We build complete arc-welding stations and sell them through dealers, who also install and repair them.
We need our own floor-mounted six-axis welding robot arm, supplied with its wire feeder and torch.

1. Carry 6 kg at the tool flange, torch set included, with its centre of mass up to 150 mm ahead of the flange and 80 mm off the flange's axis.
2. Reach 1.35 m from the upright turning axis to the wrist centre.
3. Turn at least 150° each way on the base. In the wrist: roll 160°, bend 120° and tool twist 300°, each way.
4. Move at 130°/s or more on the three main axes and 300°/s or more in the wrist.
5. Return to a taught point within ±0.1 mm.
6. Bolt to our station floor with four M16 bolts on a 278 mm square. The base, with its fixed sockets, stays within 420 mm square.
7. Weigh no more than 175 kg with all welding gear, and hang safely from a crane.
8. Tool flange to ISO 9409-1-40-4-M6.
9. Run from our cabinet: six 230 V servo drives, 2,800 W of motors in all.
10. Weld at up to 350 A through a Euro central torch connector. No welding current may reach bearings or electronics.
11. Work in spatter, fume and grinding dust, with the cables protected.
12. Hold position when power fails. Signal a torch collision. Running past the end of a main axis may cost a cheap part, never a gearbox.
13. Let a dealer's fitter change any motor, or take off the wrist, with hand tools and without cutting a cable. Axis positions must survive a change of backup battery.
14. We expect 300 a year. It sells in the middle of the market: cost matters, but not ahead of easy repair.

**Design reasoning**

**What each joint has to hold**

1. I size the joints with the arm stretched level and 6 kg at the brief's offsets. Link masses are estimates. The shoulder (J2) holds (16 × 0.30 + 16 × 0.65 + 8 × 0.62 + 6 × 1.02 + 2 × 1.22 + 6 × 1.46) kg m × 9.81 = 368 N m. The terms are lower arm, elbow, feeder, forearm, wrist and load. The load acts √(241² + 80²) = 254 mm from the wrist centre, which gives 15 N m there, or about 15.5 with the wrist head's own weight.

| Axis | Holds, N m | Motor gives, N m | Reducer rated, N m | Speed, °/s |
|---|---|---|---|---|
| J1 turret | no weight | 2.4 × 119.9 × 0.8 = 230 | 490 | 150 |
| J2 shoulder | 368 | 5.7 × 121 × 0.8 = 552 | 600 | 160 |
| J3 elbow | 97 | 2.4 × 121 × 0.8 = 232 | 245 | 170 |
| J4 roll | 15.5 | 19, after seal drag | 25 | 340 |
| J5 bend | 15.5 | 0.32 × 80 × 0.7 = 17.9 | 19 | 340 |
| J6 twist | 4.7 | 11, held to 7 | 7 | 520 |

   J1 swings about 45 kg m². Its 690 N m peak gives 15 rad/s², so it reaches full speed in under 0.2 s.

2. J1 to J3 get cycloidal reducers, which bear about five times their rating in a crash. The wrist gets strain-wave units, because weight there loads every other joint.

**Where the weight goes**

3. The links measure 135 mm forward to the shoulder, 600 mm to the elbow, then 40 up and 620 forward to the wrist. Stretched, that is 135 + 600 + √(40² + 620²) = 1,356 mm.

4. The J3 motor sits on the elbow axis. A parallel linkage could keep it at the shoulder, but would save only 2.85 kg × 9.81 × 0.6 m = 17 N m of J2's 552, and would add links and bearings.

5. One lower arm stands beside the turret, so the J2 motor can lie on its own axis inside the shoulder barrel. The price is twist: 38 kg beyond the elbow, about 0.2 m to the side, puts 75 N m into the arm. A closed hollow section between the end pockets carries it.

6. Base and turret are iron, where mass does little harm. The castings beyond the shoulder are aluminium A356.

**Wire and welding current**

7. The feeder rides on the elbow. It costs J2 8 kg × 0.62 m × 9.81 = 49 N m, but the torch hose then crosses only the wrist. From a feeder on the turret it would also have to follow shoulder and elbow.

8. The torch hose runs outside the forearm. Its diameter is 36 mm and the roll drive's bore is 21 mm, so an inside hose needs a much larger roll reducer. The hose therefore limits the wrist's free travel.

9. The feeder case stands on four 25 mm insulators. Feed drive, wire inlet and current stud sit in insulating bushes, the torch socket in an insulating flange. A bush and a key of phenolic laminate separate the torch from its clamp.

**Cables through turning joints**

10. J1's motor stands beside the axis and drives a hollow reducer through a 19:70 gear pair. A motor on the axis would push the harness outside. The cables form a 26 mm bundle in a tube lined to 30 mm. About 0.95 m lies free between clamps, so 170° twists it by 180° a metre.

11. The harness climbs inside the lower arm in a 32 mm hose, exposed at the two loops past shoulder and elbow and in the arm's open end pockets. At J4 the wrist loom forms a five-turn coil, which opens or closes by half a turn. At J5 two flat cables lie as a clock spring and bend without twisting.

12. J6's motor stands in the wrist head and drives its reducer directly. A motor in the forearm would need a bevel pair across the bend axis.

**Crashes and lost positions**

13. J1 and J2 stop on soft S355 pieces that bend, J3 on a polyamide buffer. All three are replaceable. J1's 15 × 16 mm tongue goes plastic at 355 × 15 × 16²/4 / 45 = 7.6 kN. With hardening I estimate 150 J in 14 mm. The stretched arm brings ½ × 45 × 2.62² = 154 J, slightly more, so this stop has no margin. The motor's push adds up to 690 × 14 / 127 = 76 J, 230 J in all. J2's 22 mm pin goes plastic at 355 × 22³ / 6 / 54 × 0.135 = 1,575 N m, but its motor and the arm's weight push with up to 1,500 + 368 = 1,868 N m. J3's buffer takes 43 J in 5 mm, but forearm and motor bring ½ × 6.3 × 2.97² + 610 × 5 / 88 = 62 J. All three stops must be strengthened before release, with a margin for the estimated masses and within what the reducers bear. At J2 the pin takes the arm's blow past the reducer, which bears 5 × 600 = 3,000 N m and has only the motor to stop. I estimate the rotor at 0.001 kg m² at most, which counts as 0.001 × 121² = 14.6 kg m² at the arm and brings ½ × 14.6 × 2.79² = 57 J. The 3,000 − 1,500 = 1,500 N m left over the motor's push stop it in 57 / 1,500 = 0.038 rad, so the stop must give at least 2.2°. The pin's pocket allows about 4.7°, or 0.082 rad. To stop the arm's ½ × 33 × 2.79² = 128 J within it as well, the pin must hold 1,868 + (128 + 57) / 0.082 = 4,120 N m.

14. Every motor has a brake and a multi-turn encoder. The backup cell is changed from outside. Meanwhile the cabinet stays on, and its 5 V supply keeps the encoders' counts. Each axis also has a pair of zero marks.

**Making 300 a year**

- Links, motor caps and fork covers: sand castings, machined on their joint faces. The volume carries patterns but not dies. They need about 1.5° of draft, 3 mm of stock on machined faces, and walls of about 6 to 10 mm in most of the links and 3.5 to 5 mm in caps and covers.
- Flat covers, connector plate, motor plates and J1 stop: laser-cut.
- Feeder case: laser-cut or punched sheet, folded and powder-coated, with clinch nuts where 1.5 to 2 mm is too thin for a thread.
- J1 gears: 16MnCr5, hobbed and case-hardened.
- Cable tube, trunnion and tool flange: turned from C45.
- Torch clamp and wrist lid: milled from 6061 bar.
- Guard tube and ribbon cup: turned from acetal.
- Bought: motors, reducers with their main bearings, belts, seals, connectors, collision sensor, torch and feed drive. J1's bearing must take a standing tilt of 368 + 54 × 9.81 × 0.135 = 440 N m from the arm, and the turret's own overhang besides. When the arm starts or brakes, J2's peak of 1,500 N m and the arm's thrust on the shoulder raise the tilt to about 2,000 N m; the supplier has to confirm both.

**Assembly and repair**

1. Build the J1 reducer into the turret, fit its stops, lower it on to the base, then add cable tube and J1 motor.
2. Fit the J2 reducer from one side of the barrel and its motor from the other.
3. Screw on the lower arm, then the elbow with its roll drive already built and wired on the bench.
4. Add forearm and wrist, then the J5 motor and belt, and join the wrist connectors.
5. Close the covers in sealant, then fit feeder, sensor and torch.
6. For repair, every motor has a plug or an inline connector. The J1 motor lifts out through the turret's hatch and the J4 motor leaves through the elbow's rear opening. Prop the arm before removing the J2 or J3 motor, because the brake leaves with it. A loose prop can slip, so a bolt-on brace for each of these joints, adjustable to the angle at which the motor failed, must come with the arm. Where the braces bolt on, and how they hold at every angle, has still to be worked out.

**Check against the brief**

1. Load: met for weight alone, on estimated masses. J5 is tightest, 15.5 of 17.9 N m. Whether the remaining 2.4 N m cover the belt's losses and the pull of the torch hose is to be tested.
2. Reach: met, 1,356 mm.
3. Travel: the bare arm meets it with ±170° at the base and ±180°, ±140° and ±360° in the wrist. With the torch hose on it is missed in the wrist, whose travel the controller must narrow. How far is to be tested. Do you need the full travel with the hose on? That takes a hollow wrist with the hose inside, besides the larger roll reducer.
4. Speed: met in short moves, 150°/s at the slowest main axis and 340°/s in the wrist. Lifting the stretched arm at its full 160°/s, J2 needs 368 × 2.79 / 0.8 = 1,280 W, more than its continuous 1,200 W.
5. Repeatability: to be tested. The J1 gears have 0.2 mm of play, which is 0.2 / 52.5 / 32.54 × 1,356 = 0.16 mm at full reach if a point is approached from both sides. That exceeds 0.1 mm, so each arm comes with its measured play, which the controller adds whenever J1 reverses.
6. Floor: met. The base is 328 mm wide and 369 mm deep over its sockets. Even 3,000 N m, twice J2's peak, lifts each of two bolts with only 3,000 / 0.303 / 2 = 5 kN, little for an M16.
7. Mass: met on an estimate of 155 kg; weigh the first arm. Two M10 eyebolts, 230 kg each on a straight pull and 170 kg each on slings slanting up to 45°, lift it with the lower arm 30° back and the forearm folded. That it hangs level is to be tested.
8. Tool flange: met, with four M6 on a 40 mm circle, a 25 mm recess and a 6 mm dowel hole on a 50 mm flange.
9. Supply: met, 230 V and 2,800 W.
10. Welding: torch and current socket are rated 350 A. The Euro socket's rating is to be confirmed, and the insulation to be tested.
11. Dirt: covers and shaft seals are provided. The two hose loops stay exposed; their life and the harness's are to be tested. Cable protection is missed at the collision sensor's thin lead, which runs bare over the wrist beside the torch and needs a spatter-proof cover. A foam strip closes the 2 mm slot along the top of the feeder door, which would let dust on to the feed drive.
12. Safety: brakes and collision contact are provided. J2's brake is specified to hold 8 N m, more than the motor's own 5.7 N m and 2.6 times the arm's 368 / 121 = 3.0 N m. J3's brake must hold 97 / 121 = 0.8 N m and the wrist's under 0.2 N m each; their ratings have to be confirmed. The need is missed at the end stops, which by estimate fall short of arm and motor together; they are to be tested once strengthened.
13. Repair: met by the connectors and openings for the wrist and four of the motors; missed for the J2 and J3 motors until their braces exist. Battery change met, as long as the cabinet stays on.
14. Cost: not costed; castings and bought parts have to be priced. Shrinkage voids of up to about 1 cm³ in the forearm's neck stay open: the foundry must feed or chill the neck, or its strength with such a void must be worked out; the first castings must be sectioned.

The model that follows has neither the stronger end stops nor the braces nor the sensor lead's cover yet. All three, and your answer on the wrist's travel, hold up its release.

design.py (build123d, millimetres) builds the pieces and their assembly, and ends with product, the parts list, where each made piece names the folder of its shop programs. Part 1 of 6:

FILE: design.py
"""Six-axis arc-welding robot, 6 kg payload, 1.35 m reach, with wire feeder and torch."""

import math
from bisect import bisect
from functools import cache
from itertools import accumulate
from typing import NamedTuple

from build123d import *


# ---------------------------------------------------------------- axes and pose
SHOULDER_OFFSET, SHOULDER_HEIGHT = 135, 465
LOWER_ARM, ELBOW_OFFSET, FOREARM, FLANGE = 600, 40, 620, 91
SWING, LEAN, DIP, TWIST = 15, 36, 4.5, 15  # base against arm, lower arm from upright, forearm below level, torch clamp
BED = 22  # the mounting face, above the tips of the anchor bolts that go into it

TURRET = Pos(0, 0, BED)
BASE = TURRET * Rot(0, 0, SWING)
ARM = TURRET * Pos(0, -SHOULDER_OFFSET, SHOULDER_HEIGHT) * Rot(LEAN, 0, 0)
ELBOW = ARM * Pos(0, 0, LOWER_ARM) * Rot(DIP - LEAN, 0, 0) * Pos(0, 0, ELBOW_OFFSET)  # on the roll axis; the forearm points to -y
HEAD = ELBOW * Pos(0, -FOREARM, 0) * Rot(-DIP, 0, 0)
TOOL = HEAD * Pos(0, 0, -FLANGE) * Rot(0, 0, TWIST)

# ---------------------------------------------------------------- holes and threads
DRAFT, STOCK, LEAD_IN, PLAY = 1.5, 3, 0.5, 0.05
SEAL_LEAD, SEAL_ANGLE = 2.5, 20  # the cone that takes in an O-ring: its mouth is 0.8 wider than the ring
PITCH = {3: 0.5, 4: 0.7, 5: 0.8, 6: 1, 8: 1.25, 10: 1.5, 12: 1.5, 16: 2, 20: 1.5, 32: 1.5}  # M12, M20 and M32 are gland threads
CORE_DRILL = {3: 2.5, 4: 3.3, 5: 4.2, 6: 5, 8: 6.8, 10: 8.5, 12: 10.5, 32: 30.5}
CLEARANCE = {3: 3.4, 4: 4.5, 5: 5.5, 6: 6.6, 8: 9, 10: 11, 16: 18}
CAP_HEAD = {3: (5.5, 2.5), 4: (7, 3), 5: (8.5, 4), 6: (10, 5), 8: (13, 6), 10: (16, 8), 16: (24, 14)}  # ISO 4762: head, key
CLINCH = {3: (4.2, 6.3, 1.5), 4: (5.4, 7.9, 2)}  # self-clinching nuts: shank, body, height
WAYS = {"+X": (1, 0, 0), "-X": (-1, 0, 0), "+Y": (0, 1, 0), "-Y": (0, -1, 0), "+Z": (0, 0, 1), "-Z": (0, 0, -1)}


def facing(at, way):
    """The plane through a point that looks one way."""
    normal = Vector(WAYS.get(way, way))
    return Plane(at, x_dir=(0, 1, 0) if abs(normal.X) > 0.9 else (1, 0, 0), z_dir=normal)


def spots(at, way, points):
    return [facing(at, way).from_local_coords(p) for p in points]


def polar(radius, angle):
    return radius * math.cos(math.radians(angle)), radius * math.sin(math.radians(angle))


def ring(at, way, circle, count, start=None):
    """Points on a bolt circle, half a pitch off the plane's x unless a start is given."""
    return spots(at, way, [polar(circle / 2, (180 / count if start is None else start) + 360 * k / count) for k in range(count)])


def corners(u, v):
    return [(-u, -v), (u, -v), (u, v), (-u, v)]


def mirrored(points):
    return [(u, v) for u, v in points] + [(-u, v) for u, v in points[::-1] if u]


class Holes(NamedTuple):
    """Like holes by their mouths, and the side that they open to.
    kind: "drill", "ream" and "nut" (tapped) go through, "tap" and "dowel" are blind, "sink" is flat-bottomed, "seat" is an H7 bore with a lead-in,
    and "seal" is a seat that an O-ring enters."""

    at: list
    way: object
    d: float
    depth: float
    kind: str = "drill"

    def places(self, lift=0):
        return [facing(p, self.way).location * Pos(0, 0, lift) for p in self.at]

    def above(self, grip):
        """The clearance holes in the piece that these threads hold."""
        return Holes([p.position for p in self.places(grip)], self.way, CLEARANCE[self.d], grip)

    def clinched(self):
        """The holes in a sheet whose threads are self-clinching nuts."""
        return Holes(self.at, self.way, CLINCH[self.d][0], self.depth)

    def behind(self):
        """Places on the far face, looking away from it."""
        return [place * Rot(180, 0, 0) for place in self.places(-self.depth)]

    def sunk(self, d, depth):
        return Holes(self.at, self.way, d, depth, "sink")

    def drilled(self):
        """Depth of the drill's full diameter."""
        return self.depth + (3 * PITCH[self.d] if self.kind == "tap" else 1 if self.kind == "dowel" else 0)

    def threads(self):
        return [{"male": False, "d": self.d, "pitch": PITCH[self.d], "from": a.position, "to": b.position} for a, b in zip(self.places(), self.places(-self.depth))]


def bore(at, way, d, depth, kind="seat"):
    return Holes([Vector(at)], way, d, depth, kind)


def turned(profile, at=Plane.XY):
    """A solid of revolution about the plane's z, from (radius, height) corners."""
    return at * Solid.revolve(Face(Wire.make_polygon([(r, 0, z) for r, z in profile])), 360, Axis.Z)


def rod(d, start, end, at=Plane.XY):
    return at * Solid.make_cylinder(d / 2, abs(end - start), Plane.XY.offset(min(start, end)))


def prism(face, low, high):
    return Solid.extrude(Pos(0, 0, low) * face, (0, 0, high - low))


def block(x, y, z):
    return Solid.make_box(abs(x[1] - x[0]), abs(y[1] - y[0]), abs(z[1] - z[0]), Plane((min(x), min(y), min(z))))


def holes(*patterns):
    """Cuts hole patterns out of the part that is being built."""
    tools = []
    for h in patterns:
        r, air = h.d / 2, 0.01 if h.kind in ("drill", "nut", "ream") else 0
        if h.kind == "seat":
            wall = [(r + LEAD_IN, 0), (r, -LEAD_IN), (r, -h.depth), (0, -h.depth)]
        elif h.kind == "seal":
            wall = [(r + SEAL_LEAD * math.tan(math.radians(SEAL_ANGLE)), 0), (r, -SEAL_LEAD), (r, -h.depth), (0, -h.depth)]
        elif h.kind in ("tap", "dowel"):
            core = CORE_DRILL[h.d] / 2 if h.kind == "tap" else r - 0.1
            wall = [(r, 0), (r, -h.depth), (core, -h.depth), (core, -h.drilled()), (0, -h.drilled() - core * math.tan(math.radians(31)))]
        else:
            wall = [(r, air), (r, -h.depth - air), (0, -h.depth - air)]
        tool = turned([(0, air), *wall])
        tools += [place * tool for place in h.places()]
    add(tools, mode=Mode.SUBTRACT)


TICK, NOTCH = 1.5, 4  # width of a zero mark, and its length where it is a notch in a rim


class Tick(NamedTuple):
    """A zero mark: a milled groove between two points of its floor. Each axis has two marks, which line up at 0 degrees."""

    start: Vector
    end: Vector
    way: str
    depth: float


def tick(at, way, radii, angle, depth=NOTCH, above=0):
    """A mark that runs outward from an axis, sunk in the face through a point."""
    return Tick(*spots(Vector(at) - Vector(WAYS[way]) * depth, way, [polar(r, angle) for r in radii]), way, depth + above)


def groove(start, end, way, depth, width=TICK):
    """Mills a groove with round ends in the part that is being built."""
    long = (end - start).length
    extrude(Plane(start, x_dir=end - start, z_dir=WAYS[way]) * belted([(0, 0, width / 2), (long, 0, width / 2)]), depth, dir=WAYS[way], mode=Mode.SUBTRACT)


# ---------------------------------------------------------------- outlines and cast bodies
def outline(points, radius=0):
    """A face through corners (u, v) or (u, v, radius)."""
    with BuildSketch() as sketch:
        with BuildLine():
            Polyline(*[p[:2] for p in points], close=True)
        make_face()
        for p in points:
            if r := p[2] if len(p) > 2 else radius:
                fillet(sketch.vertices().sort_by_distance((*p[:2], 0))[0], r)
    face = sketch.face()
    return face if face.normal_at().Z > 0 else -face


def oblong(u, v, radius=0):
    return outline([(u[0], v[0]), (u[1], v[0]), (u[1], v[1]), (u[0], v[1])], radius)


def belted(circles):
    """The face that a band round circles (u, v, radius) encloses; they are listed anticlockwise."""
    runs = []
    for (u0, v0, r0), (u1, v1, r1) in zip(circles, circles[1:] + circles[:1]):
        side = math.degrees(math.atan2(v1 - v0, u1 - u0) - math.acos((r0 - r1) / math.hypot(u1 - u0, v1 - v0)))
        runs.append((Vector(u0, v0) + polar(r0, side), Vector(u1, v1) + polar(r1, side)))
    edges = []
    for (a, b), (c, _) in zip(runs, runs[1:] + runs[:1]):
        edges += [Edge.make_line(a, b), Edge.make_tangent_arc(b, b - a, c)]
    return Face(Wire(edges))


def tapered(face, at, height, draft=DRAFT):
    """A boss that rises from a plane with draft."""
    top = face.outer_wire().offset_2d(-abs(height) * math.tan(math.radians(draft)), kind=Kind.INTERSECTION)
    return at * Solid.make_loft([face.outer_wire(), Pos(0, 0, height) * top], ruled=True)


def parted(face, at, above, below=None, draft=DRAFT):
    """A body that draws both ways from the parting plane."""
    return tapered(face, at, above, draft).fuse(tapered(face, at, -(below or above), draft)).solid()


def section(x, y0, y1, z0, z1, n, slope):
    """The outline across X at x: y0 to y1 wide at the parting, z0 to z1 high. n: 2 an ellipse, 3 full, 6 nearly square."""
    y, half, edges = (y0 + y1) / 2, (y1 - y0) / 2, []
    for high in (z1, z0):
        lean = min(slope * abs(high), 0.6 * half)
        turns = [k * math.pi / 400 for k in range(401)]
        rise = [abs(math.sin(t)) ** (2 / n) if 0 < k < 400 else 0 for k, t in enumerate(turns)]
        fine = [Vector(x, y + (half - lean * r) * math.copysign(abs(math.cos(t)) ** (2 / n), math.cos(t)), high * r) for t, r in zip(turns, rise)]
        run = [0, *accumulate((b - a).length for a, b in zip(fine, fine[1:]))]
        marks = [(bisect(run, s := run[-1] * k / 12) - 1, s) for k in range(1, 12)]
        points = [fine[0], *(fine[i] + (fine[i + 1] - fine[i]) * ((s - run[i]) / (run[i + 1] - run[i])) for i, s in marks), fine[-1]]
        ways = [Vector(0, -lean, way * high).normalized() * (run[-1] / 12) for way in (1, -1)]
        edges.append(Edge.make_spline(points, ways, parameters=list(range(13)), scale=False))
    return Wire(edges)


def even(rows):
    """Rows at even steps, on curves that pass through the given ones and never overshoot them."""
    steps = [math.hypot(b[0] - a[0], max(abs(v - u) for u, v in zip(a[1:5], b[1:5]))) for a, b in zip(rows, rows[1:])]
    rates = [[(v - u) / h for u, v in zip(a, b)] for a, b, h in zip(rows, rows[1:], steps)]
    slopes = [rates[0], *([2 * p * q / (p + q) if p * q > 0 else 0 for p, q in zip(a, b)] for a, b in zip(rates, rates[1:])), rates[-1]]
    out, count = [], min(max(round(sum(steps) / 25), 12), 36)
    for i in range(count):
        s, k = i * sum(steps) / (count - 1), 0
        while k < len(steps) - 1 and s > steps[k]:
            s, k = s - steps[k], k + 1
        t, h = s / steps[k], steps[k]
        out.append([(1 + 2 * t) * (1 - t) ** 2 * a + t * (1 - t) ** 2 * h * p + t * t * (3 - 2 * t) * b + t * t * (t - 1) * h * q for a, b, p, q in zip(rows[k], rows[k + 1], slopes[k], slopes[k + 1])])
    return out


def body(rows, at, wall=0):
    """A smooth solid along the plane's x through rows (x, y0, y1, z0, z1, n), parted at z = 0. With a wall: the room inside."""
    rows = [(x, y0 + wall, y1 - wall, z0 + wall, z1 - wall, n) for x, y0, y1, z0, z1, n in rows]
    return Solid.make_loft([at * section(*r, math.tan(math.radians(DRAFT))) for r in even(rows)])


def spun(points, at):
    """A solid of revolution about the plane's z, from (radius, height) or (radius, height, fillet) corners."""
    return at * Solid.revolve(Plane.XZ * outline(points), 360, Axis.Z)


# ---------------------------------------------------------------- bought drive units
class Key(NamedTuple):
    """Parallel key DIN 6885 A, and how far it lies in the shaft and its keyway rises in the hub."""

    size: float
    length: float
    sunk: float
    rise: float

    def place(self, d, z):
        return Pos(d / 2 - self.sunk, 0, z)

    def way(self, d, low, high):
        return block((0, d / 2 + self.rise), (-self.size / 2, self.size / 2), (low, high))


KEY, WRIST_KEY, TORCH_KEY = Key(6, 25, 3.5, 2.8), Key(3, 10, 1.8, 1.4), Key(5, 18, 3, 2.3)  # servomotors of frame 40 have a 3 x 3 key on their 8 shaft


class Plug(NamedTuple):
    """A motor's plugs, and how far their sockets stand out."""

    square: float
    height: float
    socket: float


PLUG, LOW_PLUG = Plug(14, 8, 5), Plug(12, 5, 3)


class Motor(NamedTuple):
    """AC servomotor. Its mounting face lies at z = 0 and its shaft points to +z."""

    square: float
    diagonal: float
    pilot: float
    circle: float
    screw: int
    flange: float
    stator: float
    brake: float
    encoder: float
    shaft: float
    reach: float
    key: Key
    plug: Plug | None  # none on a motor with flying leads

    def outlet(self, which):
        """Face of the socket or lead outlet for power and brake (0) or for the encoder (1). An encoder's lead leaves along the motor."""
        if which == 0:
            return facing((0, self.square / 2 + (self.plug.socket if self.plug else 3), 0.2 * self.square - self.stator), "+Y")
        if not self.plug:
            return facing((0, self.square / 2 + 3.5, -self.stator - self.brake), "+Z")
        return facing((0, 0.36 * self.square + self.plug.socket, -self.stator - self.brake - self.encoder / 2), "+Y")


MOTOR_1200 = Motor(130, 165, 110, 145, 8, 12, 118, 44, 36, 22, 55, KEY, None)
MOTOR_750 = Motor(80, 106, 70, 90, 6, 8, 84, 32, 24, 19, 35, KEY, PLUG)
MOTOR_500 = Motor(80, 106, 70, 90, 6, 8, 80, 32, 24, 19, 35, KEY, PLUG)
MOTOR_150 = Motor(40, 53, 30, 46, 4, 5, 64, 28, 20, 8, 25, WRIST_KEY, None)
MOTOR_100 = Motor(40, 53, 30, 46, 4, 5, 52, 28, 20, 8, 25, WRIST_KEY, LOW_PLUG)
INPUT_GRIP, PLUG_NOSE = 12, 4
J2_COUPLING, POWER_COUPLING, ENCODER_COUPLING = (18, 20, 56), (8.5, 11, 22), (8, 9, 22)  # a plug and socket in a lead, mated: width, height, length
LOOM_COUPLING, SENSOR_COUPLING, LOOM_PITCH = (30, 11, 22), (6, 6, 18), 5.5


class Cycloid(NamedTuple):
    """Cycloidal reducer. The case's flange bears at z = 0, and its motor lies toward +z."""

    flange: float
    thick: float
    pilot: float
    nose: float
    tail: float
    case_ring: tuple  # circle, count, thread
    carrier: float
    output: float
    out_ring: tuple
    hollow: float


J1_UNIT = Cycloid(222, 20, 182, 50, 10, (204, 12, 8), 150, 56, (120, 12, 10), 58)
J2_UNIT = Cycloid(190, 18, 156, 24, 30, (174, 16, 8), 132, 34, (104, 12, 10), 38)
J3_UNIT = Cycloid(133, 16, 110, 20, 28, (123, 16, 5), 94, 29, (72, 9, 8), 32)
J1_RATIO, J2_RATIO, J3_RATIO, J4_RATIO, J5_RATIO, J6_RATIO = 32.54, 121, 121, 50, 80, 50
CORD, CORD_GROOVE, CORD_DEPTH, CORD_AT = 2, 2.8, 1.5, 5  # O-rings, squeezed 25% in grooves that they fill to 75%
SEAL_WIDTH, BEARING, BEARING_SEAT, JOURNAL = 7, (50, 65, 7), 65.02, 50.01  # 6810 C3: pressed on a k5 journal, which takes 8 of its 18 to 36 um of clearance, and slipped into an H7 seat
THICK_WASHER = {8: (8.4, 21, 4), 10: (10.5, 25, 4)}  # DIN 7349, under the heads that bear on cast aluminium
# The hard stops stand 1.5 to 3 degrees past the travel. J1 and J2 each bend a piece of S355, and J3 crushes a polyamide buffer against a screw's head.
# The piece is changed afterwards; it keeps the torque under the five times their rating that the reducers bear in a crash.
STOP_BOLT, BUFFER_D, BUFFER_THICK = 10, 22, 10


class Clamp(NamedTuple):
    """Cable clamp on a threaded boss. Its foot lies at z = 0, and the cables run along x."""

    bore: float
    width: float
    foot: float
    thread: int


BIG_CLAMP, SMALL_CLAMP, CLAMP_WALL, CLAMP_STUD = Clamp(32, 16, 46, 6), Clamp(20, 12, 24, 4), 3, 10

# ---------------------------------------------------------------- base
FOOT, FOOT_THICK, FOOT_CORNER, FOOT_PAD, ANCHOR_SQUARE, FOOT_DOWEL = 328, 22, 26, 25, 278, (113, 145)
DRUM_R, DRUM_TOP, BASE_WALL = 153, 188, 10
WELL_R, DECK_UNDER = 115, 130
J1_SEAT = 203
DECK_TOP = J1_SEAT - J1_UNIT.output
LUG_WIDTH, LUG_R, LUG_HEIGHT, LUG_ANGLE = 40, (118, 139, 146), 13, 8  # the J1 stop: a wall, and a nose behind it
LUG_NOSE = [(11.5, -LUG_R[1]), (11.5, -LUG_R[0]), (-8, -LUG_R[0]), (-14.5, -LUG_R[1])]  # each flank lies flat on the blade that meets it
DRUM_FLAT, DRUM_FLAT_ANGLE = (40, 1.5), 196  # width, depth
BOX_HALF, BOX_BACK, BOX_TOP = 60, 180, 160  # connector box
PANEL_THICK, PANEL_Z, WINDOW, WINDOW_DEPTH = 3, (26, 156), ((-47, 47), (38, 146)), 24
TUBE_D, TUBE_BORE, TUBE_FLANGE, TUBE_THICK, TUBE_TOP = 40, 32, 72, 6, 270
HARNESS = [(3.5, 8.5, 7), (4, -7, 5), (8, 0, 9), (-0.5, -10.5, 5), (-5, 0, 16)]  # x, y and diameter in the tube: power and encoder of J1, of J2, and the arm harness
ANCHORS = Holes(spots((0, 0, FOOT_PAD), "+Z", corners(ANCHOR_SQUARE / 2, ANCHOR_SQUARE / 2)), "+Z", CLEARANCE[16], FOOT_PAD)
BASE_DOWELS = Holes(spots((0, 0, FOOT_PAD), "+Z", corners(*FOOT_DOWEL)), "+Z", 8, FOOT_PAD, "ream")
BASE_TICK = tick((0, 0, DRUM_TOP + LUG_HEIGHT), "+Z", (LUG_R[0], LUG_R[0] + 12), LUG_ANGLE - 90, 1)
J1_PILOT = bore((0, 0, DECK_TOP + 4), "+Z", J1_UNIT.carrier, 4)
J1_OUT = Holes(ring((0, 0, DECK_UNDER), "-Z", *J1_UNIT.out_ring[:2]), "-Z", CLEARANCE[10], DECK_TOP - DECK_UNDER)
TUBE_SEAT = bore((0, 0, DECK_UNDER), "-Z", TUBE_D, DECK_TOP - DECK_UNDER, "seal")
TUBE_TAPS = Holes(ring((0, 0, DECK_UNDER), "-Z", 60, 4), "-Z", 5, 9, "tap")
PANEL_TAPS = Holes([Vector(x, BOX_BACK, z) for x, z in mirrored([(54, 33), (54, 91), (54, 149)])], "+Y", 4, 10, "tap")
LOOP_R, LOOP_ANGLE = 108, 30  # where the harness's loop is clamped under the deck
LOOP_TAP = bore((*polar(LOOP_R, LOOP_ANGLE), DECK_UNDER), "-Z", BIG_CLAMP.thread, CLAMP_STUD + 1, "tap")
DRAIN_R, DRAIN_ANGLE, DRAIN_WIDTH = 44, 60, 6  # J1's grease leaves under the reducer, by a channel in the deck and a hose to the connector plate
DRAIN_CHANNEL = tick((0, 0, DECK_TOP), "+Z", (25, DRAIN_R), DRAIN_ANGLE, 3)
J1_DRAIN = bore((*polar(DRAIN_R, DRAIN_ANGLE), DECK_UNDER), "-Z", 8, DECK_TOP - DECK_UNDER, "nut")
PANEL_FACE = BOX_BACK + PANEL_THICK
DRAIN_HOLE = bore((26, PANEL_FACE, 49), "+Y", 12.5, PANEL_THICK, "drill")


class Socket(NamedTuple):
    """Flange socket on the connector plate; key is the angle of its keyway."""

    x: float
    z: float
    d: float
    square: float
    pitch: float
    key: float

    def hole(self):
        return bore((self.x, PANEL_FACE, self.z), "+Y", self.d + 1, PANEL_THICK, "drill")


POWER_SOCKET, SIGNAL_SOCKET, SOCKET_TAIL = Socket(-23, 121, 42, 50.8, 39.7, 0), Socket(26, 121, 30, 36.5, 27, 110), 18  # shell sizes 28 and 19
SOCKET_TAPS = Holes([p for s in (POWER_SOCKET, SIGNAL_SOCKET) for p in spots(s.hole().at[0], "+Y", corners(s.pitch / 2, s.pitch / 2))], "+Y", 3, PANEL_THICK, "nut")
BOARD, BOARD_THICK, BOARD_Z, BOARD_HOLES, STANDOFF = (80, 36), 1.6, 79, corners(35, 13), 8
STANDOFF_HOLES = Holes(spots((0, PANEL_FACE, BOARD_Z), "+Y", BOARD_HOLES), "+Y", 4.2, PANEL_THICK)
BACKUP_IN, BACKUP_OUT = (24, -6), (0, 11)  # its two plugs
CELL_D, CELL_LENGTH, HOLDER_D, HOLDER_NECK, HOLDER_TAIL, CAP_D, CAP_THREAD = 14.5, 50, 20, 11, 49, 16, 6  # size AA, changed from outside
BATTERY_HOLE = bore((-22, PANEL_FACE, 49), "+Y", HOLDER_D + 0.5, PANEL_THICK, "drill")
BATTERY_TAPS = Holes(spots(BATTERY_HOLE.at[0], "+Y", mirrored([(16, 0)])), "+Y", 3, PANEL_THICK, "nut")
EARTH_TAP = Holes([Vector(0, PANEL_FACE, 79)], "+Y", 4, PANEL_THICK, "nut")  # for the cell's bonding lead
MAIN_EARTH_TAP = bore((0, 45, DECK_UNDER), "-Z", 5, 9, "tap")  # on bare iron

# ---------------------------------------------------------------- J1 gears
MODULE, WHEEL_TEETH, PINION_TEETH, BACKLASH = 1.5, 70, 19, 0.1
J1_CENTRES = MODULE * (WHEEL_TEETH + PINION_TEETH) / 2
WHEEL_Z, WHEEL_WIDTH, WHEEL_BORE, GEAR_BEARING_Z = 220, 12, 54, 245
WHEEL_TAPS = Holes(ring((0, 0, WHEEL_Z - J1_SEAT), "+Z", 66, 6), "+Z", 4, 8, "nut")
PINION_Z, PINION_WIDTH, PINION_NECK, SLEEVE, SLEEVE_Z = 219, 14, 24, 36, (252, 281)
J1_MOTOR_Z = 286

# ---------------------------------------------------------------- turret
NECK_R, TURRET_WALL, TURRET_TOP = 117, 8, 452
TURRET_AXES = Plane((0, 0, 0), x_dir=(0, 0, 1), z_dir=(-1, 0, 0))
NECK_ROWS = [  # height, front, back, far side, near side, fullness
    (190, -NECK_R, NECK_R, -NECK_R, NECK_R, 2), (235, -NECK_R, NECK_R, -NECK_R, NECK_R, 2), (275, -NECK_R, 128, -NECK_R, NECK_R, 2.1),
    (300, -130, 133, -120, NECK_R, 2.4), (325, -160, 133, -128, NECK_R, 2.9), (360, -198, 133, -134, NECK_R, 3.2), (410, -204, 133, -128, 115, 3.2), (TURRET_TOP - 4, -170, 133, -114, 110, 3.2)]
BARREL_R, BARREL_NEAR, BARREL_FAR, BARREL_NOSE, BARREL_MOUTH = 122, -122, 140, 102, 85
J2_AXIS = facing((0, -SHOULDER_OFFSET, SHOULDER_HEIGHT), "+X")
J2_SEAT, J2_FLOOR, J2_MOTOR_X, POT_FOOT = -94, -56, -30, -84
GEAR_ROOM_R, GEAR_ROOM_TOP, TURRET_DECK = 88, 262, 277
HATCH, HATCH_RIM, LID_THICK = [(82, 16), (82, 62), (48, 116)], 13, 3  # half its outline; a hand goes in beside the J1 motor
TOP_PAD = ((BARREL_NEAR + 4, -4), 21, 124)  # along the barrel, half width, above the axis
ZERO_TICK = (8, 0.4, 0.3)  # length, width, depth
ZERO_PLATE, ZERO_X, ZERO_ANGLE, ZERO_R = (34, 24, 5), -104, 132, 118
ZERO_WAY = (0, -math.sin(math.radians(ZERO_ANGLE)), math.cos(math.radians(ZERO_ANGLE)))
ZERO_AT = J2_AXIS.origin + Vector(ZERO_WAY) * ZERO_R + (ZERO_X, 0, 0)
TURRET_GLAND = Vector(-120, 34, 328)
BLADE_AT, BLADE_THICK, BLADE_HEAD, BLADE_TONGUE, BLADE_PITCH = Vector(-18, 119, 258), 15, (88, 24), 16, 64
PIN_D, PIN_SEAT, PIN_FREE, PIN_TIP, PIN_GROOVE, PIN_SCREW = 22, 40, 49, 10, (8, 1), (6, 12)
J2_STOP_R, J2_STOP_ANGLE, PIN_BOSS_D, PIN_RUN_OUT, PIN_SWAY = 135, 173, 42, 70, 3  # forward from upright; the pocket leaves the pin room to bend
LIFT_Y, LIFT_Z, LIFT_RIB = -35, 560, 26  # over the centre of mass with the lower arm 30 degrees back and the forearm folded


def on_j2(x):
    return J2_AXIS.origin + (x, 0, 0)


J1_CASE_SEAT = bore((0, 0, J1_SEAT), "-Z", J1_UNIT.pilot, J1_UNIT.tail + 2, "seal")
J1_CASE = Holes(ring((0, 0, J1_SEAT), "-Z", *J1_UNIT.case_ring[:2]), "-Z", 8, 18, "tap")
GEAR_BEARING_SEAT = bore((0, 0, GEAR_BEARING_Z), "-Z", BEARING_SEAT, BEARING[2])
GEAR_RELIEF = bore((0, 0, GEAR_BEARING_Z + BEARING[2]), "-Z", 60, 1, "sink")
TUBE_SEAL_SEAT = bore((0, 0, GEAR_BEARING_Z + BEARING[2] + 1), "-Z", 52, SEAL_WIDTH)
TUBE_WAY = bore((0, 0, GEAR_BEARING_Z), "-Z", TUBE_D + 2, J1_MOTOR_Z - GEAR_BEARING_Z + STOCK, "sink")
J1_MOTOR_SEAT = bore((0, J1_CENTRES, J1_MOTOR_Z), "+Z", MOTOR_750.pilot, 4)
J1_SEAL_SEAT = bore((0, J1_CENTRES, J1_MOTOR_Z - 4), "+Z", 52, SEAL_WIDTH + 2)
PINION_WAY = bore((0, J1_CENTRES, J1_MOTOR_Z), "+Z", SLEEVE + 6, J1_MOTOR_Z - GEAR_ROOM_TOP + 2, "sink")
J1_MOTOR_TAPS = Holes(ring((0, J1_CENTRES, J1_MOTOR_Z), "+Z", MOTOR_750.circle, 4), "+Z", 6, 14, "tap")
HATCH_TAPS = Holes([Vector(x, y, TURRET_TOP) for x, y in mirrored([(40, 9.5), (88.5, 42), (70.5, 92.5), (28, 122.5)])], "+Z", 4, 9, "tap")
J2_COUNTERBORE = bore(on_j2(BARREL_NEAR), "-X", J2_UNIT.flange + 4, J2_SEAT - BARREL_NEAR, "sink")
J2_CASE_SEAT = bore(on_j2(J2_SEAT), "-X", J2_UNIT.pilot, J2_FLOOR - J2_SEAT - 4, "seal")
J2_CASE = Holes(ring(on_j2(J2_SEAT), "-X", *J2_UNIT.case_ring[:2]), "-X", 8, 19, "tap")
J2_MOTOR_SEAT = bore(on_j2(J2_MOTOR_X), "+X", MOTOR_1200.pilot, 7)
J2_SEAL_SEAT = bore(on_j2(J2_MOTOR_X - 7), "+X", 52, SEAL_WIDTH + 2)
J2_SHAFT_WAY = bore(on_j2(J2_MOTOR_X), "+X", 42, J2_MOTOR_X - J2_FLOOR + 2, "sink")
J2_MOTOR_TAPS = Holes(ring(on_j2(J2_MOTOR_X), "+X", MOTOR_1200.circle, 4), "+X", 8, 15, "tap")
CAP_TAPS = Holes(ring(on_j2(BARREL_FAR), "+X", 183, 8), "+X", 5, 10, "tap")
ZERO_TAPS = Holes(spots(ZERO_AT, ZERO_WAY, [(-3, 0), (9, 0)]), ZERO_WAY, 4, 10, "tap")
TURRET_GLAND_TAP = Holes([TURRET_GLAND], "-X", 32, 28, "nut")
J1_GREASE = [Holes([Vector(side * (NECK_R + 2), 0, 246)], way, 8, NECK_R + 3 - GEAR_ROOM_R, "nut") for side, way in ((-1, "-X"), (1, "+X"))]  # nipple and vent
NECK_TAP = bore((-NECK_R - 2, 20, 283), "-X", 8, 14, "nut")
BLADE_TAPS = Holes(spots(BLADE_AT, "+Y", mirrored([(BLADE_PITCH / 2, 0)])), "+Y", STOP_BOLT, 18, "tap")
BLADE_FLAT = (BLADE_AT + (0, 0, BLADE_HEAD[1] / 2 - 24), (BLADE_HEAD[0] + 70, 50))  # its middle and its size
PIN_HOLE = Holes(spots(on_j2(BARREL_NEAR + PIN_FREE), "+X", [polar(J2_STOP_R, 90 + J2_STOP_ANGLE)]), "-X", PIN_D, PIN_SEAT, "dowel")
PIN_TAP = bore(PIN_HOLE.at[0] + (PIN_SEAT / 2, 0, -PIN_BOSS_D / 2 - 1), "-Z", PIN_SCREW[0], (PIN_BOSS_D - PIN_D) / 2 + 2, "nut")
LIFT_TAPS = Holes([Vector(x, LIFT_Y, LIFT_Z) for x in (-95, 85)], "+Z", 10, 18, "tap")  # for two eyebolts DIN 580 M10, 230 kg each, which come out once the robot stands
TURRET_TICK = tick((0, 0, J1_SEAT), "-Z", (NECK_R - 0.5, NECK_R + 2), 90 - LUG_ANGLE)
DECK_CLAMP_R, DECK_CLAMP_ANGLE, DECK_BOSS = 66, -30, 283
DECK_TAP = bore((*polar(DECK_CLAMP_R, DECK_CLAMP_ANGLE), DECK_BOSS), "+Z", BIG_CLAMP.thread, DECK_BOSS - GEAR_ROOM_TOP, "nut")
J2_DRAIN = Holes([on_j2(J2_FLOOR - 6) + (0, 0, TOP_PAD[2])], "+Z", 8, TOP_PAD[2] - J2_UNIT.pilot / 2 + 5, "nut")
CAP_FLANGE, CAP_SINK = 7, 1.5
SHOULDER_CAP = [(98, 0), (97, CAP_FLANGE), (84, CAP_FLANGE, 2), (82, 20, 4), (62, 22, 3), (60, 56, 24), (0, 58)]  # radius, height, fillet
SHOULDER_CAP_ROOM = [(80, -STOCK), (79, 4), (77, 16, 3), (58, 18, 4), (56, 52, 20), (0, 54)]

# ---------------------------------------------------------------- lower arm
ARM_AXES = Plane((0, 0, 0), x_dir=(0, 0, 1), z_dir=(0, 1, 0))
ARM_ROWS = [  # along the arm, outer side, inner side, half depth, fullness
    (-115, -160, -128, 22, 2.2), (-104, -174, -112, 54, 2.2), (-80, -187, -100, 86, 2.2), (-40, -201, -88, 110, 2.2), (0, -214, -84, 117, 2.2),
    (60, -234, -92, 110, 2.2), (130, -251, -120, 88, 2.3), (210, -260, -140, 70, 2.4), (310, -260, -146, 60, 2.4), (400, -252, -140, 58, 2.4),
    (475, -239, -128, 61, 2.5), (540, -218, -110, 67, 2.9), (600, -196, -98, 73, 3.4), (635, -183, -100, 64, 3.6), (660, -172, -106, 42, 3.6), (670, -164, -118, 18, 3)]
ARM_WALL, ARM_HOLLOW = 8, (60, 540)
HUB_R, HUB_FACE, HUB_BACK, ARM_INNER = 119, -123, -146, -134
TOP_HUB_R, TOP_HUB_FACE, TOP_HUB_BACK = 75, -120, -165
J3_SEAT = -119
HUB_FLOOR, TOP_FLOOR, TOP_BOSS, TOP_BOSS_R = -146, -153, -168, 50
FOOT_POCKET = [(0, 0, 70), (0, 146, 19)]
TOP_POCKET = [(0, LOWER_ARM, 65), (0, 496, 29)]
COVER_POCKET, COVER_FLOOR = [(0, 130, 19.5), (0, 184, 19.5)], -200  # the hose cover's clamp slides up into it
ARM_PAD = ((232, 390), 20, -263.5)  # along the arm, half width, face
SADDLE, SADDLE_THICK, SADDLE_TILT = (64, 58), 6, 6
SADDLE_WAY = (-math.cos(math.radians(SADDLE_TILT)), 0, -math.sin(math.radians(SADDLE_TILT)))
SADDLE_AT = Vector(-260, 0, 182)
HUB_LUG = (142, 25)  # the forward stop of J2: reach, half width
REAR_LUG = (-1, 36)  # its backward stop, along the arm
STOP_BOSS_D, J3_STOP_R, J3_STOP_ANGLES = 24, 88, (149, 188)  # forward from the arm's line
# Each end of J3's buffer yields at 13 kN, 1.2 kN m, and takes 43 J in 5 mm
BUFFER_ANGLE, BUFFER_SPAN, BUFFER_NOSE = sum(J3_STOP_ANGLES) / 2, J3_STOP_ANGLES[1] - J3_STOP_ANGLES[0], 6  # its ends stand so many degrees ahead of the stop bolts
STOP_BOLT_ANGLES = [side * (BUFFER_SPAN / 2 - BUFFER_NOSE) for side in (-1, 1)]
J2_PILOT = bore((HUB_FACE, 0, 0), "+X", J2_UNIT.carrier, HUB_FACE - J2_SEAT + J2_UNIT.output)
J2_OUT = Holes(ring((HUB_FLOOR, 0, 0), "-X", *J2_UNIT.out_ring[:2]), "-X", CLEARANCE[10], J2_SEAT - J2_UNIT.output - HUB_FLOOR)
J3_RECESS = bore((TOP_HUB_FACE, 0, LOWER_ARM), "+X", J3_UNIT.flange + 4, 23, "sink")
J3_PILOT = bore((TOP_HUB_FACE - J3_RECESS.depth, 0, LOWER_ARM), "+X", J3_UNIT.carrier, TOP_HUB_FACE - J3_RECESS.depth - J3_SEAT + J3_UNIT.output)
J3_OUT = Holes(ring((TOP_BOSS, 0, LOWER_ARM), "-X", *J3_UNIT.out_ring[:2], 0), "-X", CLEARANCE[8], J3_SEAT - J3_UNIT.output - TOP_BOSS)
HUB_GREASE = [Holes([Vector(HUB_FLOOR, 0, 0)], "-X", 8, J2_OUT.depth, "nut"), Holes([Vector(TOP_BOSS, 0, LOWER_ARM)], "-X", 8, J3_OUT.depth, "nut")]
FIXTURE_HOLES = Holes([Vector(TOP_HUB_FACE, y, z) for z in (150, 478) for y in (-8, 8)], "+X", 6.6, 36)  # hold the arm on the machine
SADDLE_TAPS = Holes(spots(SADDLE_AT, SADDLE_WAY, corners(25, 20)), SADDLE_WAY, 4, 18, "nut")
SADDLE_CLAMP_HOLE = bore(SADDLE_AT, SADDLE_WAY, BIG_CLAMP.thread, 0).above(SADDLE_THICK)
ARM_CLAMP_HOLE = bore((-134, 0, 455), "+X", CLEARANCE[BIG_CLAMP.thread], 16, "drill")
TRANSPORT_TAP = bore((-206, -85, 62), "-X", 8, 14, "tap")  # for the transport brace; a screw blanks it
TRANSPORT_SINK = TRANSPORT_TAP.above(13).sunk(14, 13)
J3_STOP_TAPS = Holes(spots((TOP_HUB_FACE, 0, LOWER_ARM), "+X", [polar(J3_STOP_R, 90 + BUFFER_ANGLE + a) for a in STOP_BOLT_ANGLES]), "+X", STOP_BOLT, TOP_HUB_FACE - HUB_FLOOR + 1, "nut")
BUFFER_TAP = Holes(spots((TOP_HUB_FACE, 0, LOWER_ARM), "+X", [polar(J3_STOP_R, 90 + BUFFER_ANGLE)]), "+X", 5, 12, "tap")
HUB_TICKS = [tick((HUB_FACE, 0, 0), "+X", (HUB_R - 0.5, HUB_R + 2), 90 + ZERO_ANGLE), tick((TOP_HUB_FACE, 0, LOWER_ARM), "+X", (TOP_HUB_R - 0.5, TOP_HUB_R + 2), 0)]

# ---------------------------------------------------------------- elbow housing and roll housing
J3_AXIS = facing((0, 0, -ELBOW_OFFSET), "+X")
ELBOW_R, ELBOW_FAR, ELBOW_FAR_R, ELBOW_MOUTH, ELBOW_WALL = 77, 68, 71, 59.5, 7
J3_FLOOR, J3_MOTOR_X = -84, -62
ELBOW_FRONT, ELBOW_BACK, ELBOW_RIM, ELBOW_PAD = -150, 50, 14, 101
ELBOW_FACE = [(0, 0, 68), (22, 76, 20), (0, 76.6, 20), (-22, 76, 20)]  # circles round which the end flanges run
ELBOW_WAIST = [(0, 0, 63), (20, 74, 19), (0, 74.6, 19), (-20, 74, 19)]
J4_CENTRES = 53.5  # belt 250-5M on pulleys of 20 and 36 teeth
ELBOW_OPENING = [(0, 0, 53), (0, J4_CENTRES, 30)]
BACK_OPENING = [(30, 45, 12), (15, 71, 12), (0, 71.4, 12), (-15, 71, 12), (-30, 45, 12), (0, 44.2, 12)]  # the J4 motor comes out through it with plate and pulley
BACK_LID = [(46, 35, 8), (22, 76, 19), (-22, 76, 19), (-46, 35, 8)]
ELBOW_GLAND, GLAND_COLLAR = Vector(-60, -42, 54), (70, 3)  # the collar's diameter, and how far it lies behind the gland's face
RIB_ANGLES, RIB_WIDTH, RIB_R = (66, -18), 20, 98  # the J3 stops, forward from the top
NAME_PAD, NAME_PAD_ANGLE = (26, ELBOW_R + 2, -108), 83  # width, height above the axis, end
ROLL_THICK, ROLL_NOSE_R, ROLL_BLEND, ROLL_FRONT, J4_SEAT = 16, 54, 3, -212, -162
J4_PULLEY_Y, J4_MOTOR_Y, PLATE_THICK, POST_D, POST_AT = -130.5, -118, 4, 10, (30, 40)


def on_j3(x):
    return J3_AXIS.origin + (x, 0, 0)


J3_CASE_SEAT = bore(on_j3(J3_SEAT), "-X", J3_UNIT.pilot, J3_FLOOR - J3_SEAT - 4, "seal")
J3_CASE = Holes(ring(on_j3(J3_SEAT), "-X", *J3_UNIT.case_ring[:2]), "-X", 5, 16, "tap")
J3_MOTOR_SEAT = bore(on_j3(J3_MOTOR_X), "+X", MOTOR_500.pilot, 4)
J3_SEAL_SEAT = bore(on_j3(J3_MOTOR_X - 4), "+X", 45, SEAL_WIDTH + 2)
J3_SHAFT_WAY = bore(on_j3(J3_MOTOR_X), "+X", 36, J3_MOTOR_X - J3_FLOOR + 2, "sink")
J3_MOTOR_TAPS = Holes(ring(on_j3(J3_MOTOR_X), "+X", MOTOR_500.circle, 4), "+X", 6, 14, "tap")
J3_DRAIN = bore(on_j3(J3_FLOOR - 4) + (0, ELBOW_R - 3, 0), "+Y", 8, ELBOW_R - J3_UNIT.pilot / 2 + 2, "nut")
ELBOW_CAP_TAPS = Holes(ring(on_j3(ELBOW_FAR), "+X", 130, 6), "+X", 4, 9, "tap")
ROLL_TAPS = Holes(spots((0, ELBOW_FRONT, 0), "-Y", mirrored([(0, 88), (38, 65), *(polar(60, a) for a in (30, 0, -30, -60))])), "-Y", 5, 12, "tap")
BACK_TAPS = Holes([Vector(x, ELBOW_BACK, z) for x, z in mirrored([(28, 85), (46, 35)])], "+Y", 4, 9, "tap")
FEEDER_TAPS = Holes(spots((0, -70, ELBOW_PAD), "+Z", corners(20, 48)), "+Z", 6, 18, "nut")
ELBOW_GLAND_TAP = Holes([ELBOW_GLAND], "-X", 32, 30, "nut")
ELBOW_CAP = [(71, 0), (70, 6), (60, 6), (57, 28, 12), (0, 30)]
ELBOW_CAP_ROOM = [(56, -STOCK), (53.5, 24, 9), (0, 26)]
J4_CHAMBER = bore((0, ROLL_FRONT, 0), "-Y", 93, J4_SEAT - ROLL_FRONT, "sink")
J4_PILOT = bore((0, J4_SEAT, 0), "-Y", 54, ELBOW_FRONT - J4_SEAT)
J4_CASE_RING, J4_OUT_CIRCLE, J4_OUT_STEP = (66, 8), 83, 22.5
J4_OUT_SPOTS = [polar(J4_OUT_CIRCLE / 2, 90 * k + J4_OUT_STEP * n) for k in range(4) for n in (-1, 0, 1)]  # in threes between the forearm's fins; a ball-ended bit drives them
J4_CASE = Holes(ring((0, ELBOW_FRONT, 0), "+Y", *J4_CASE_RING), "+Y", CLEARANCE[4], ELBOW_FRONT - J4_SEAT)
POST_TAPS = Holes([Vector(x, ELBOW_FRONT, z) for x, z in mirrored([POST_AT])], "+Y", 4, 10, "tap")
MARK_PAD = ((-17, 17), (60, 73), 4)
MARK_TAPS = Holes([Vector(x, ELBOW_FRONT - ROLL_THICK - MARK_PAD[2], 66.5) for x in (-10, 0, 10)], "-Y", 3, 6, "tap")
DOWEL = (6, 16)
DIAMOND_HEAD, DIAMOND_LAND, DIAMOND_WAIST = 5, 1, 4  # the second dowel is relieved toward the first, so that it only clocks the roll housing
DIAMOND_PRESS, DIAMOND_SUNK = 0.02, 0.2  # its shank is r6 in the elbow housing's H7, and ends under the face
ROLL_DOWELS = Holes(spots((0, ELBOW_FRONT, 0), "-Y", [polar(60, 195), (15, 88)]), "-Y", DOWEL[0], DOWEL[1] / 2 + 1, "dowel")
# The wrist loom belongs to the roll drive, and is clamped to it on the bench
LOOM_POST_TAPS = Holes([Vector(x, ELBOW_FRONT, z) for x, z in mirrored([(13, -41)])], "+Y", 4, ELBOW_FRONT - J4_SEAT, "nut")
LOOM_BRACKET, LOOM_SHEET = (19, -47, -84), 2  # half width, lower end, rear end
ELBOW_CLAMP_HOLE = bore((0, -92, -SMALL_CLAMP.foot - LOOM_SHEET), "-Z", CLEARANCE[SMALL_CLAMP.thread], LOOM_SHEET, "drill")
ELBOW_TICK = tick(on_j3(J3_SEAT), "-X", (TOP_HUB_R - 1, TOP_HUB_R + 2), 0)
ROLL_TICK = tick((0, ROLL_FRONT, 0), "-Y", (ROLL_NOSE_R - 2.5, ROLL_NOSE_R + 2), 90)

# ---------------------------------------------------------------- belts and pulleys (HTD 5M)
BELT_PITCH, BELT_WIDTH, BELT_BACK, PITCH_LINE = 5, 9, 1.7, 0.57
PULLEY_WIDTH, PULLEY_FLANGE, SET_SCREW = 12.5, 1.5, (3, 6)
GROOVE_R, GROOVE_DEPTH, GROOVE_FLANK, GROOVE_TIP, TOOTH_R = 1.65, 2.2, 10, 0.5, 1.5  # the groove's round bottom, depth, flank angle and tip radius; the belt's tooth
J4_TEETH, SMALL_TEETH, J4_SHAFT, J4_HOLLOW = 36, 20, 30, 21
J5_CENTRES, J5_PULLEY_X = 145, 52.5  # belt 390-5M

# ---------------------------------------------------------------- forearm
FORE_ROOT, FORE_FLANGE_R, FORE_FLANGE, FORE_NECK_R, FORE_WALL = -213, 50, 10, 36, 6
BACK_FACE_R, BACK_FACE = FORE_NECK_R + 1, 5  # seat of the flange's screw heads
FORE_AXES = Plane((0, 0, 0), x_dir=(0, -1, 0), z_dir=(0, 0, 1))
FORE_ROWS = [(218, 36, 36, 2), (290, 36, 36, 2), (360, 38, 35, 2.3), (405, 46, 33, 3), (440, 51, 32, 3.6), (452, 51, 32, 3.6)]  # forward, half width, half height, fullness
FIN_X, FIN_THICK, FIN_HIGH, FIN_END = 29.5, 5, 37, -385
CHEEK, FORK_GAP, FORK_ROOT, POCKET_FLOOR = 54, 34, -534, 40
ROOT_BEVEL = (24, 40)  # height at the fork's root, angle: room for the tool at full bend
NEAR_SIDE = [(-420, 27, 14), (-470, 46, 30), (-540, 46, 120)]  # upper half of the outline, from the root: y, z, fillet
TIP_R, FAR_TIP = 40, (-659, 41, 16)
NEAR_COVER, FAR_COVER, COVER_WALL = 64, 70, 3.5
BULGE, BULGE_X, BULGE_BLEND = ((-508, -440), (-26, 26)), 98, 4
J5_MOTOR_Y = -FOREARM + J5_CENTRES
MOTOR_ROOM = ((FORK_ROOT + 9, J5_MOTOR_Y + 34), (-24, 24))
BELT_POCKET = [(-FOREARM, 0, 36.5), (J5_MOTOR_Y - 6, 0, 37.5)]
CABLE_WAY, WAY_FLOOR, BEARING_FLOOR = [(-FOREARM, 0, 20), (J5_MOTOR_Y, 0, 20)], 41, 36.7
J4_OUT = Holes(spots((0, FORE_ROOT - FORE_FLANGE, 0), "-Y", J4_OUT_SPOTS), "-Y", CLEARANCE[4], FORE_FLANGE)
J4_OUT_PILOT = bore((0, FORE_ROOT, 0), "+Y", 66, 4)
J5_CASE_RING, J5_OUT_RING = (64, 8), (26, 8)
J5_CASE_SEAT = bore((POCKET_FLOOR, -FOREARM, 0), "+X", 56, POCKET_FLOOR - FORK_GAP + 1)
J5_CASE = Holes(ring((POCKET_FLOOR, -FOREARM, 0), "+X", *J5_CASE_RING), "+X", 3, POCKET_FLOOR - FORK_GAP + 1, "nut")
J5_PLATE_TAPS = Holes(spots((POCKET_FLOOR, J5_MOTOR_Y - 8, 0), "+X", corners(10, 30)), "+X", 4, 9, "tap")

WRIST_BEARING_SEAT = bore((-CHEEK, -FOREARM, 0), "-X", BEARING_SEAT, CHEEK - BEARING_FLOOR)
TRUNNION_WAY = bore((-BEARING_FLOOR, -FOREARM, 0), "-X", 60, BEARING_FLOOR - FORK_GAP + 1, "sink")
# J6 is fed by two flat high-flex cables, plugged at both ends. A bush grips them in the trunnion; they are folded out through its hub and lie round it as a clock spring,
# in an acetal cup, as far as a clamp in the cheek. Its 357 mm let the head turn 360 degrees, and J5's 280 bend them on R13 or more, without twist.
RIBBON, RIBBON_WIDE, RIBBON_X, RIBBON_OFFSET, RIBBON_FOLD = 1.3, 8, 50.7, 6.5, 5.5
CLOCK_SPRING = [(8.5, 110), (15.1, 180), (16.5, 180), (18.5, 180), (21.5, 180), (25.5, 180), (27, 110)]  # radius and angle of each arc
RIBBON_BUSH, RIBBON_CLAMP, RIBBON_HIGH = 6, (12, 4), RIBBON_X - WAY_FLOOR
RIBBON_TAPS = Holes([Vector(-WAY_FLOOR, -560, z) for z in (10, -10)], "-X", 3, WAY_FLOOR - FORK_GAP + 1, "nut")
CUP_WALL, CUP_PROUD, CUP_WINDOW, CUP_ANGLE = 1.5, 3, 16, -20
CUP_RECESS = bore((-CHEEK, -FOREARM, 0), "+X", BEARING[1] + 1, CUP_PROUD + 0.3, "sink")
NEAR_TAPS = Holes([Vector(-CHEEK, y, z) for z, y in mirrored([(0, -FOREARM - 36), (37, -565), (38, -480), (17, -428)])], "-X", 3, 8, "tap")
FAR_TAPS = Holes([Vector(CHEEK, y, z) for z, y in mirrored([(32, -650), (41.5, -535), (19, -430)])], "+X", 3, 8, "tap")
SENSOR_SOCKET_TAP = Holes([Vector(-22, -408, 36)], "+Z", 12, 16, "nut")
FORE_CLAMP_HOLE = bore((0, -426, -36), "-Z", CLEARANCE[SMALL_CLAMP.thread], 36 - SMALL_CLAMP.foot, "drill")  # within a finger's reach of the motor's window
# Between its two clamps the wrist loom has 0.8 m free, most of it heat-set to a coil, which takes J4's 180 degrees by opening or closing half a turn
LOOM, LOOM_R = [(-108, 5), (-36, 4), (180, 3.5), (36, 5), (108, 4)], 4.7  # angle and diameter in the bundle: J6 power, J5 encoder, sensor, J5 power, J6 encoder
COIL_R, COIL_TURNS, COIL_FLARE, COIL_RAMP = 20.5, 5, 48, 78  # over the last two lengths it gains its radius and its lead
COIL_SLEEVE = (51, 54, 160)  # bore, diameter, length
FORE_TICK = tick((0, FORE_ROOT, 0), "+Y", (FORE_FLANGE_R - 0.5, FORE_FLANGE_R + 2), -90)
CHEEK_TICK = tick((0, -FOREARM, TIP_R), "+Z", (FORK_GAP - 1, FORK_GAP + 9), 180, 0.5, 1.5)

# ---------------------------------------------------------------- wrist head and tool
HEAD_HALF, HEAD_TOP, HEAD_DECK, J6_SEAT, NOSE_END = 32, 56, -41, -50, -87
HEAD_SIDE = [(38, HEAD_TOP + 9), (38, -22, 30), (31, -52, 9)]  # front half of the outline: y, z, fillet
NOSE_R, COLLAR_R, COLLAR_END = 29.5, 32, -58
HEAD_ROOM, HEAD_GROOVE = (21.5, 29), (28, 9)  # half sizes
HEAD_LID, HEAD_LID_THICK, HEAD_LID_EDGE = (31, 36, 9), 9, 3
J6_CASE_RING, J6_OUT_RING = (41, 4, 0), (18, 6)
J6_DOWEL, J6_DOWEL_RING = (4, 10), (20, 1, 0)  # clocks the tool flange on its reducer; twice the peak torque shears it with 370 MPa
J6_DOWEL_PRESS, J6_DOWEL_SLIP = 0.02, 0.02  # it is pressed into the flange on the bench, and slides into the reducer
J6_CASE_SEAT = bore((0, 0, NOSE_END), "-Z", 52, J6_SEAT - NOSE_END)
J6_CASE = Holes(ring((0, 0, J6_SEAT), "-Z", *J6_CASE_RING), "-Z", 3, 6, "tap")
J6_MOTOR_SEAT = bore((0, 0, HEAD_DECK), "+Z", MOTOR_100.pilot, HEAD_DECK - J6_SEAT)
J6_MOTOR_TAPS = Holes(ring((0, 0, HEAD_DECK), "+Z", MOTOR_100.circle, 2, 45), "+Z", 4, HEAD_DECK - J6_SEAT, "nut")
J5_PILOT = bore((HEAD_HALF, 0, 0), "+X", 44, 1.5)
J5_OUT = Holes(ring((26.5, 0, 0), "-X", *J5_OUT_RING), "-X", CLEARANCE[4], 4)
PRESSURE_RING = (18, 33.6, 1.5)  # spreads the load of the J5 screws' heads
TRUNNION_SEAT = bore((-HEAD_HALF, 0, 0), "-X", 34, HEAD_HALF + J5_OUT.at[0].X)
TRUNNION_TAPS = Holes(ring((-HEAD_HALF, 0, 0), "-X", 42, 4), "-X", 3, 6, "tap")
TRUNNION_LENGTH, TRUNNION_LIP, TRUNNION_BORE, END_FLOAT = 13.5, 54, 22, 0.3  # the J5 reducer alone locates the head
HUB_D, HUB_END, HUB_GAP, HUB_GAP_ANGLE, SLIP_WASHER = 26, 23, 16, -12, (25.9, 60, 0.5)  # the clock spring's hub
HEAD_LID_TAPS = Holes(spots((0, 0, HEAD_TOP), "+Z", corners(24, 30.5)), "+Z", 3, 8, "tap")
HEAD_TICK = tick((0, -HEAD_SIDE[0][0], 0), "-Y", (HEAD_HALF - 12, HEAD_HALF - 1), 180, 1.5, 0.5)
NOSE_PLATE, NOSE_PAD = (16, 11, 1.5), (10, 33, -73)  # the J6 zero plate; its pad's half width, height above the axis and upper end
NOSE_TAP = bore((0, -31, -80), "-Y", 3, 31 - J6_CASE_SEAT.d / 2 + 0.5, "nut")
NOSE_CHANNEL = Tick(NOSE_TAP.at[0] - (0, 0, 10), NOSE_TAP.at[0] + (0, 0, 8), "-Y", STOCK)  # keeps the plate from turning
FLANGE_D, FLANGE_THICK, FLANGE_RECESS, FLANGE_CIRCLE = 50, 11, (25, 6), 40  # ISO 9409-1-40-4-M6
FLANGE_TAPS = Holes(ring((0, 0, 0), "-Z", FLANGE_CIRCLE, 4), "-Z", 6, FLANGE_THICK, "nut")
FLANGE_DOWEL = Holes(ring((0, 0, 0), "-Z", FLANGE_CIRCLE, 1, 0), "-Z", 6, FLANGE_THICK, "ream")
FLANGE_TICK = tick((0, 0, 0), "-Z", (FLANGE_D / 2 - 0.3, FLANGE_D / 2 + 2), 90)
J6_OUT = Holes(ring((0, 0, FLANGE_RECESS[1]), "-Z", *J6_OUT_RING), "-Z", CLEARANCE[3], FLANGE_THICK - FLANGE_RECESS[1])
J6_REAMED = Holes(ring((0, 0, FLANGE_RECESS[1]), "-Z", *J6_DOWEL_RING), "-Z", J6_DOWEL[0] - J6_DOWEL_PRESS, J6_OUT.depth, "ream")
ADAPTER_D, ADAPTER_THICK = 68, 10
SENSOR_TAPS = Holes(ring((0, 0, -ADAPTER_THICK), "-Z", 60.5, 4, 0), "-Z", 3, ADAPTER_THICK, "nut")
SENSOR_D, SENSOR_STEM = 54, 16
LEAD_COIL, LEAD_COIL_AT = (12, 4, 11), (87, -490, 0)  # radius, pitch and turns of the sensor lead's retractile coil, which pays out 450 mm for J5 and J6
CLAMP_TOP, CLAMP_HIGH, CLAMP_WIDE, TORCH_OFFSET, CLAMP_BOSS, TORCH_D, SLIT = -93, 24, 28, 126, 44, 26, 3
TORCH_BEND, TORCH_KNEE, TORCH_NECK, TORCH_REACH = 22, -222, 17, 106
# A slit bush and a key of laminate keep the welding current out of the clamp, and so out of the wrist's bearings and earth cores
TORCH_BUSH, TORCH_COLLAR, BUSH_PROUD, BUSH_SLIT = 30, 36, 3, 6
CLAMP_EAR, STEM_SLIT = 30, 80  # the long slit leaves nine tenths of the screw's force for the stem
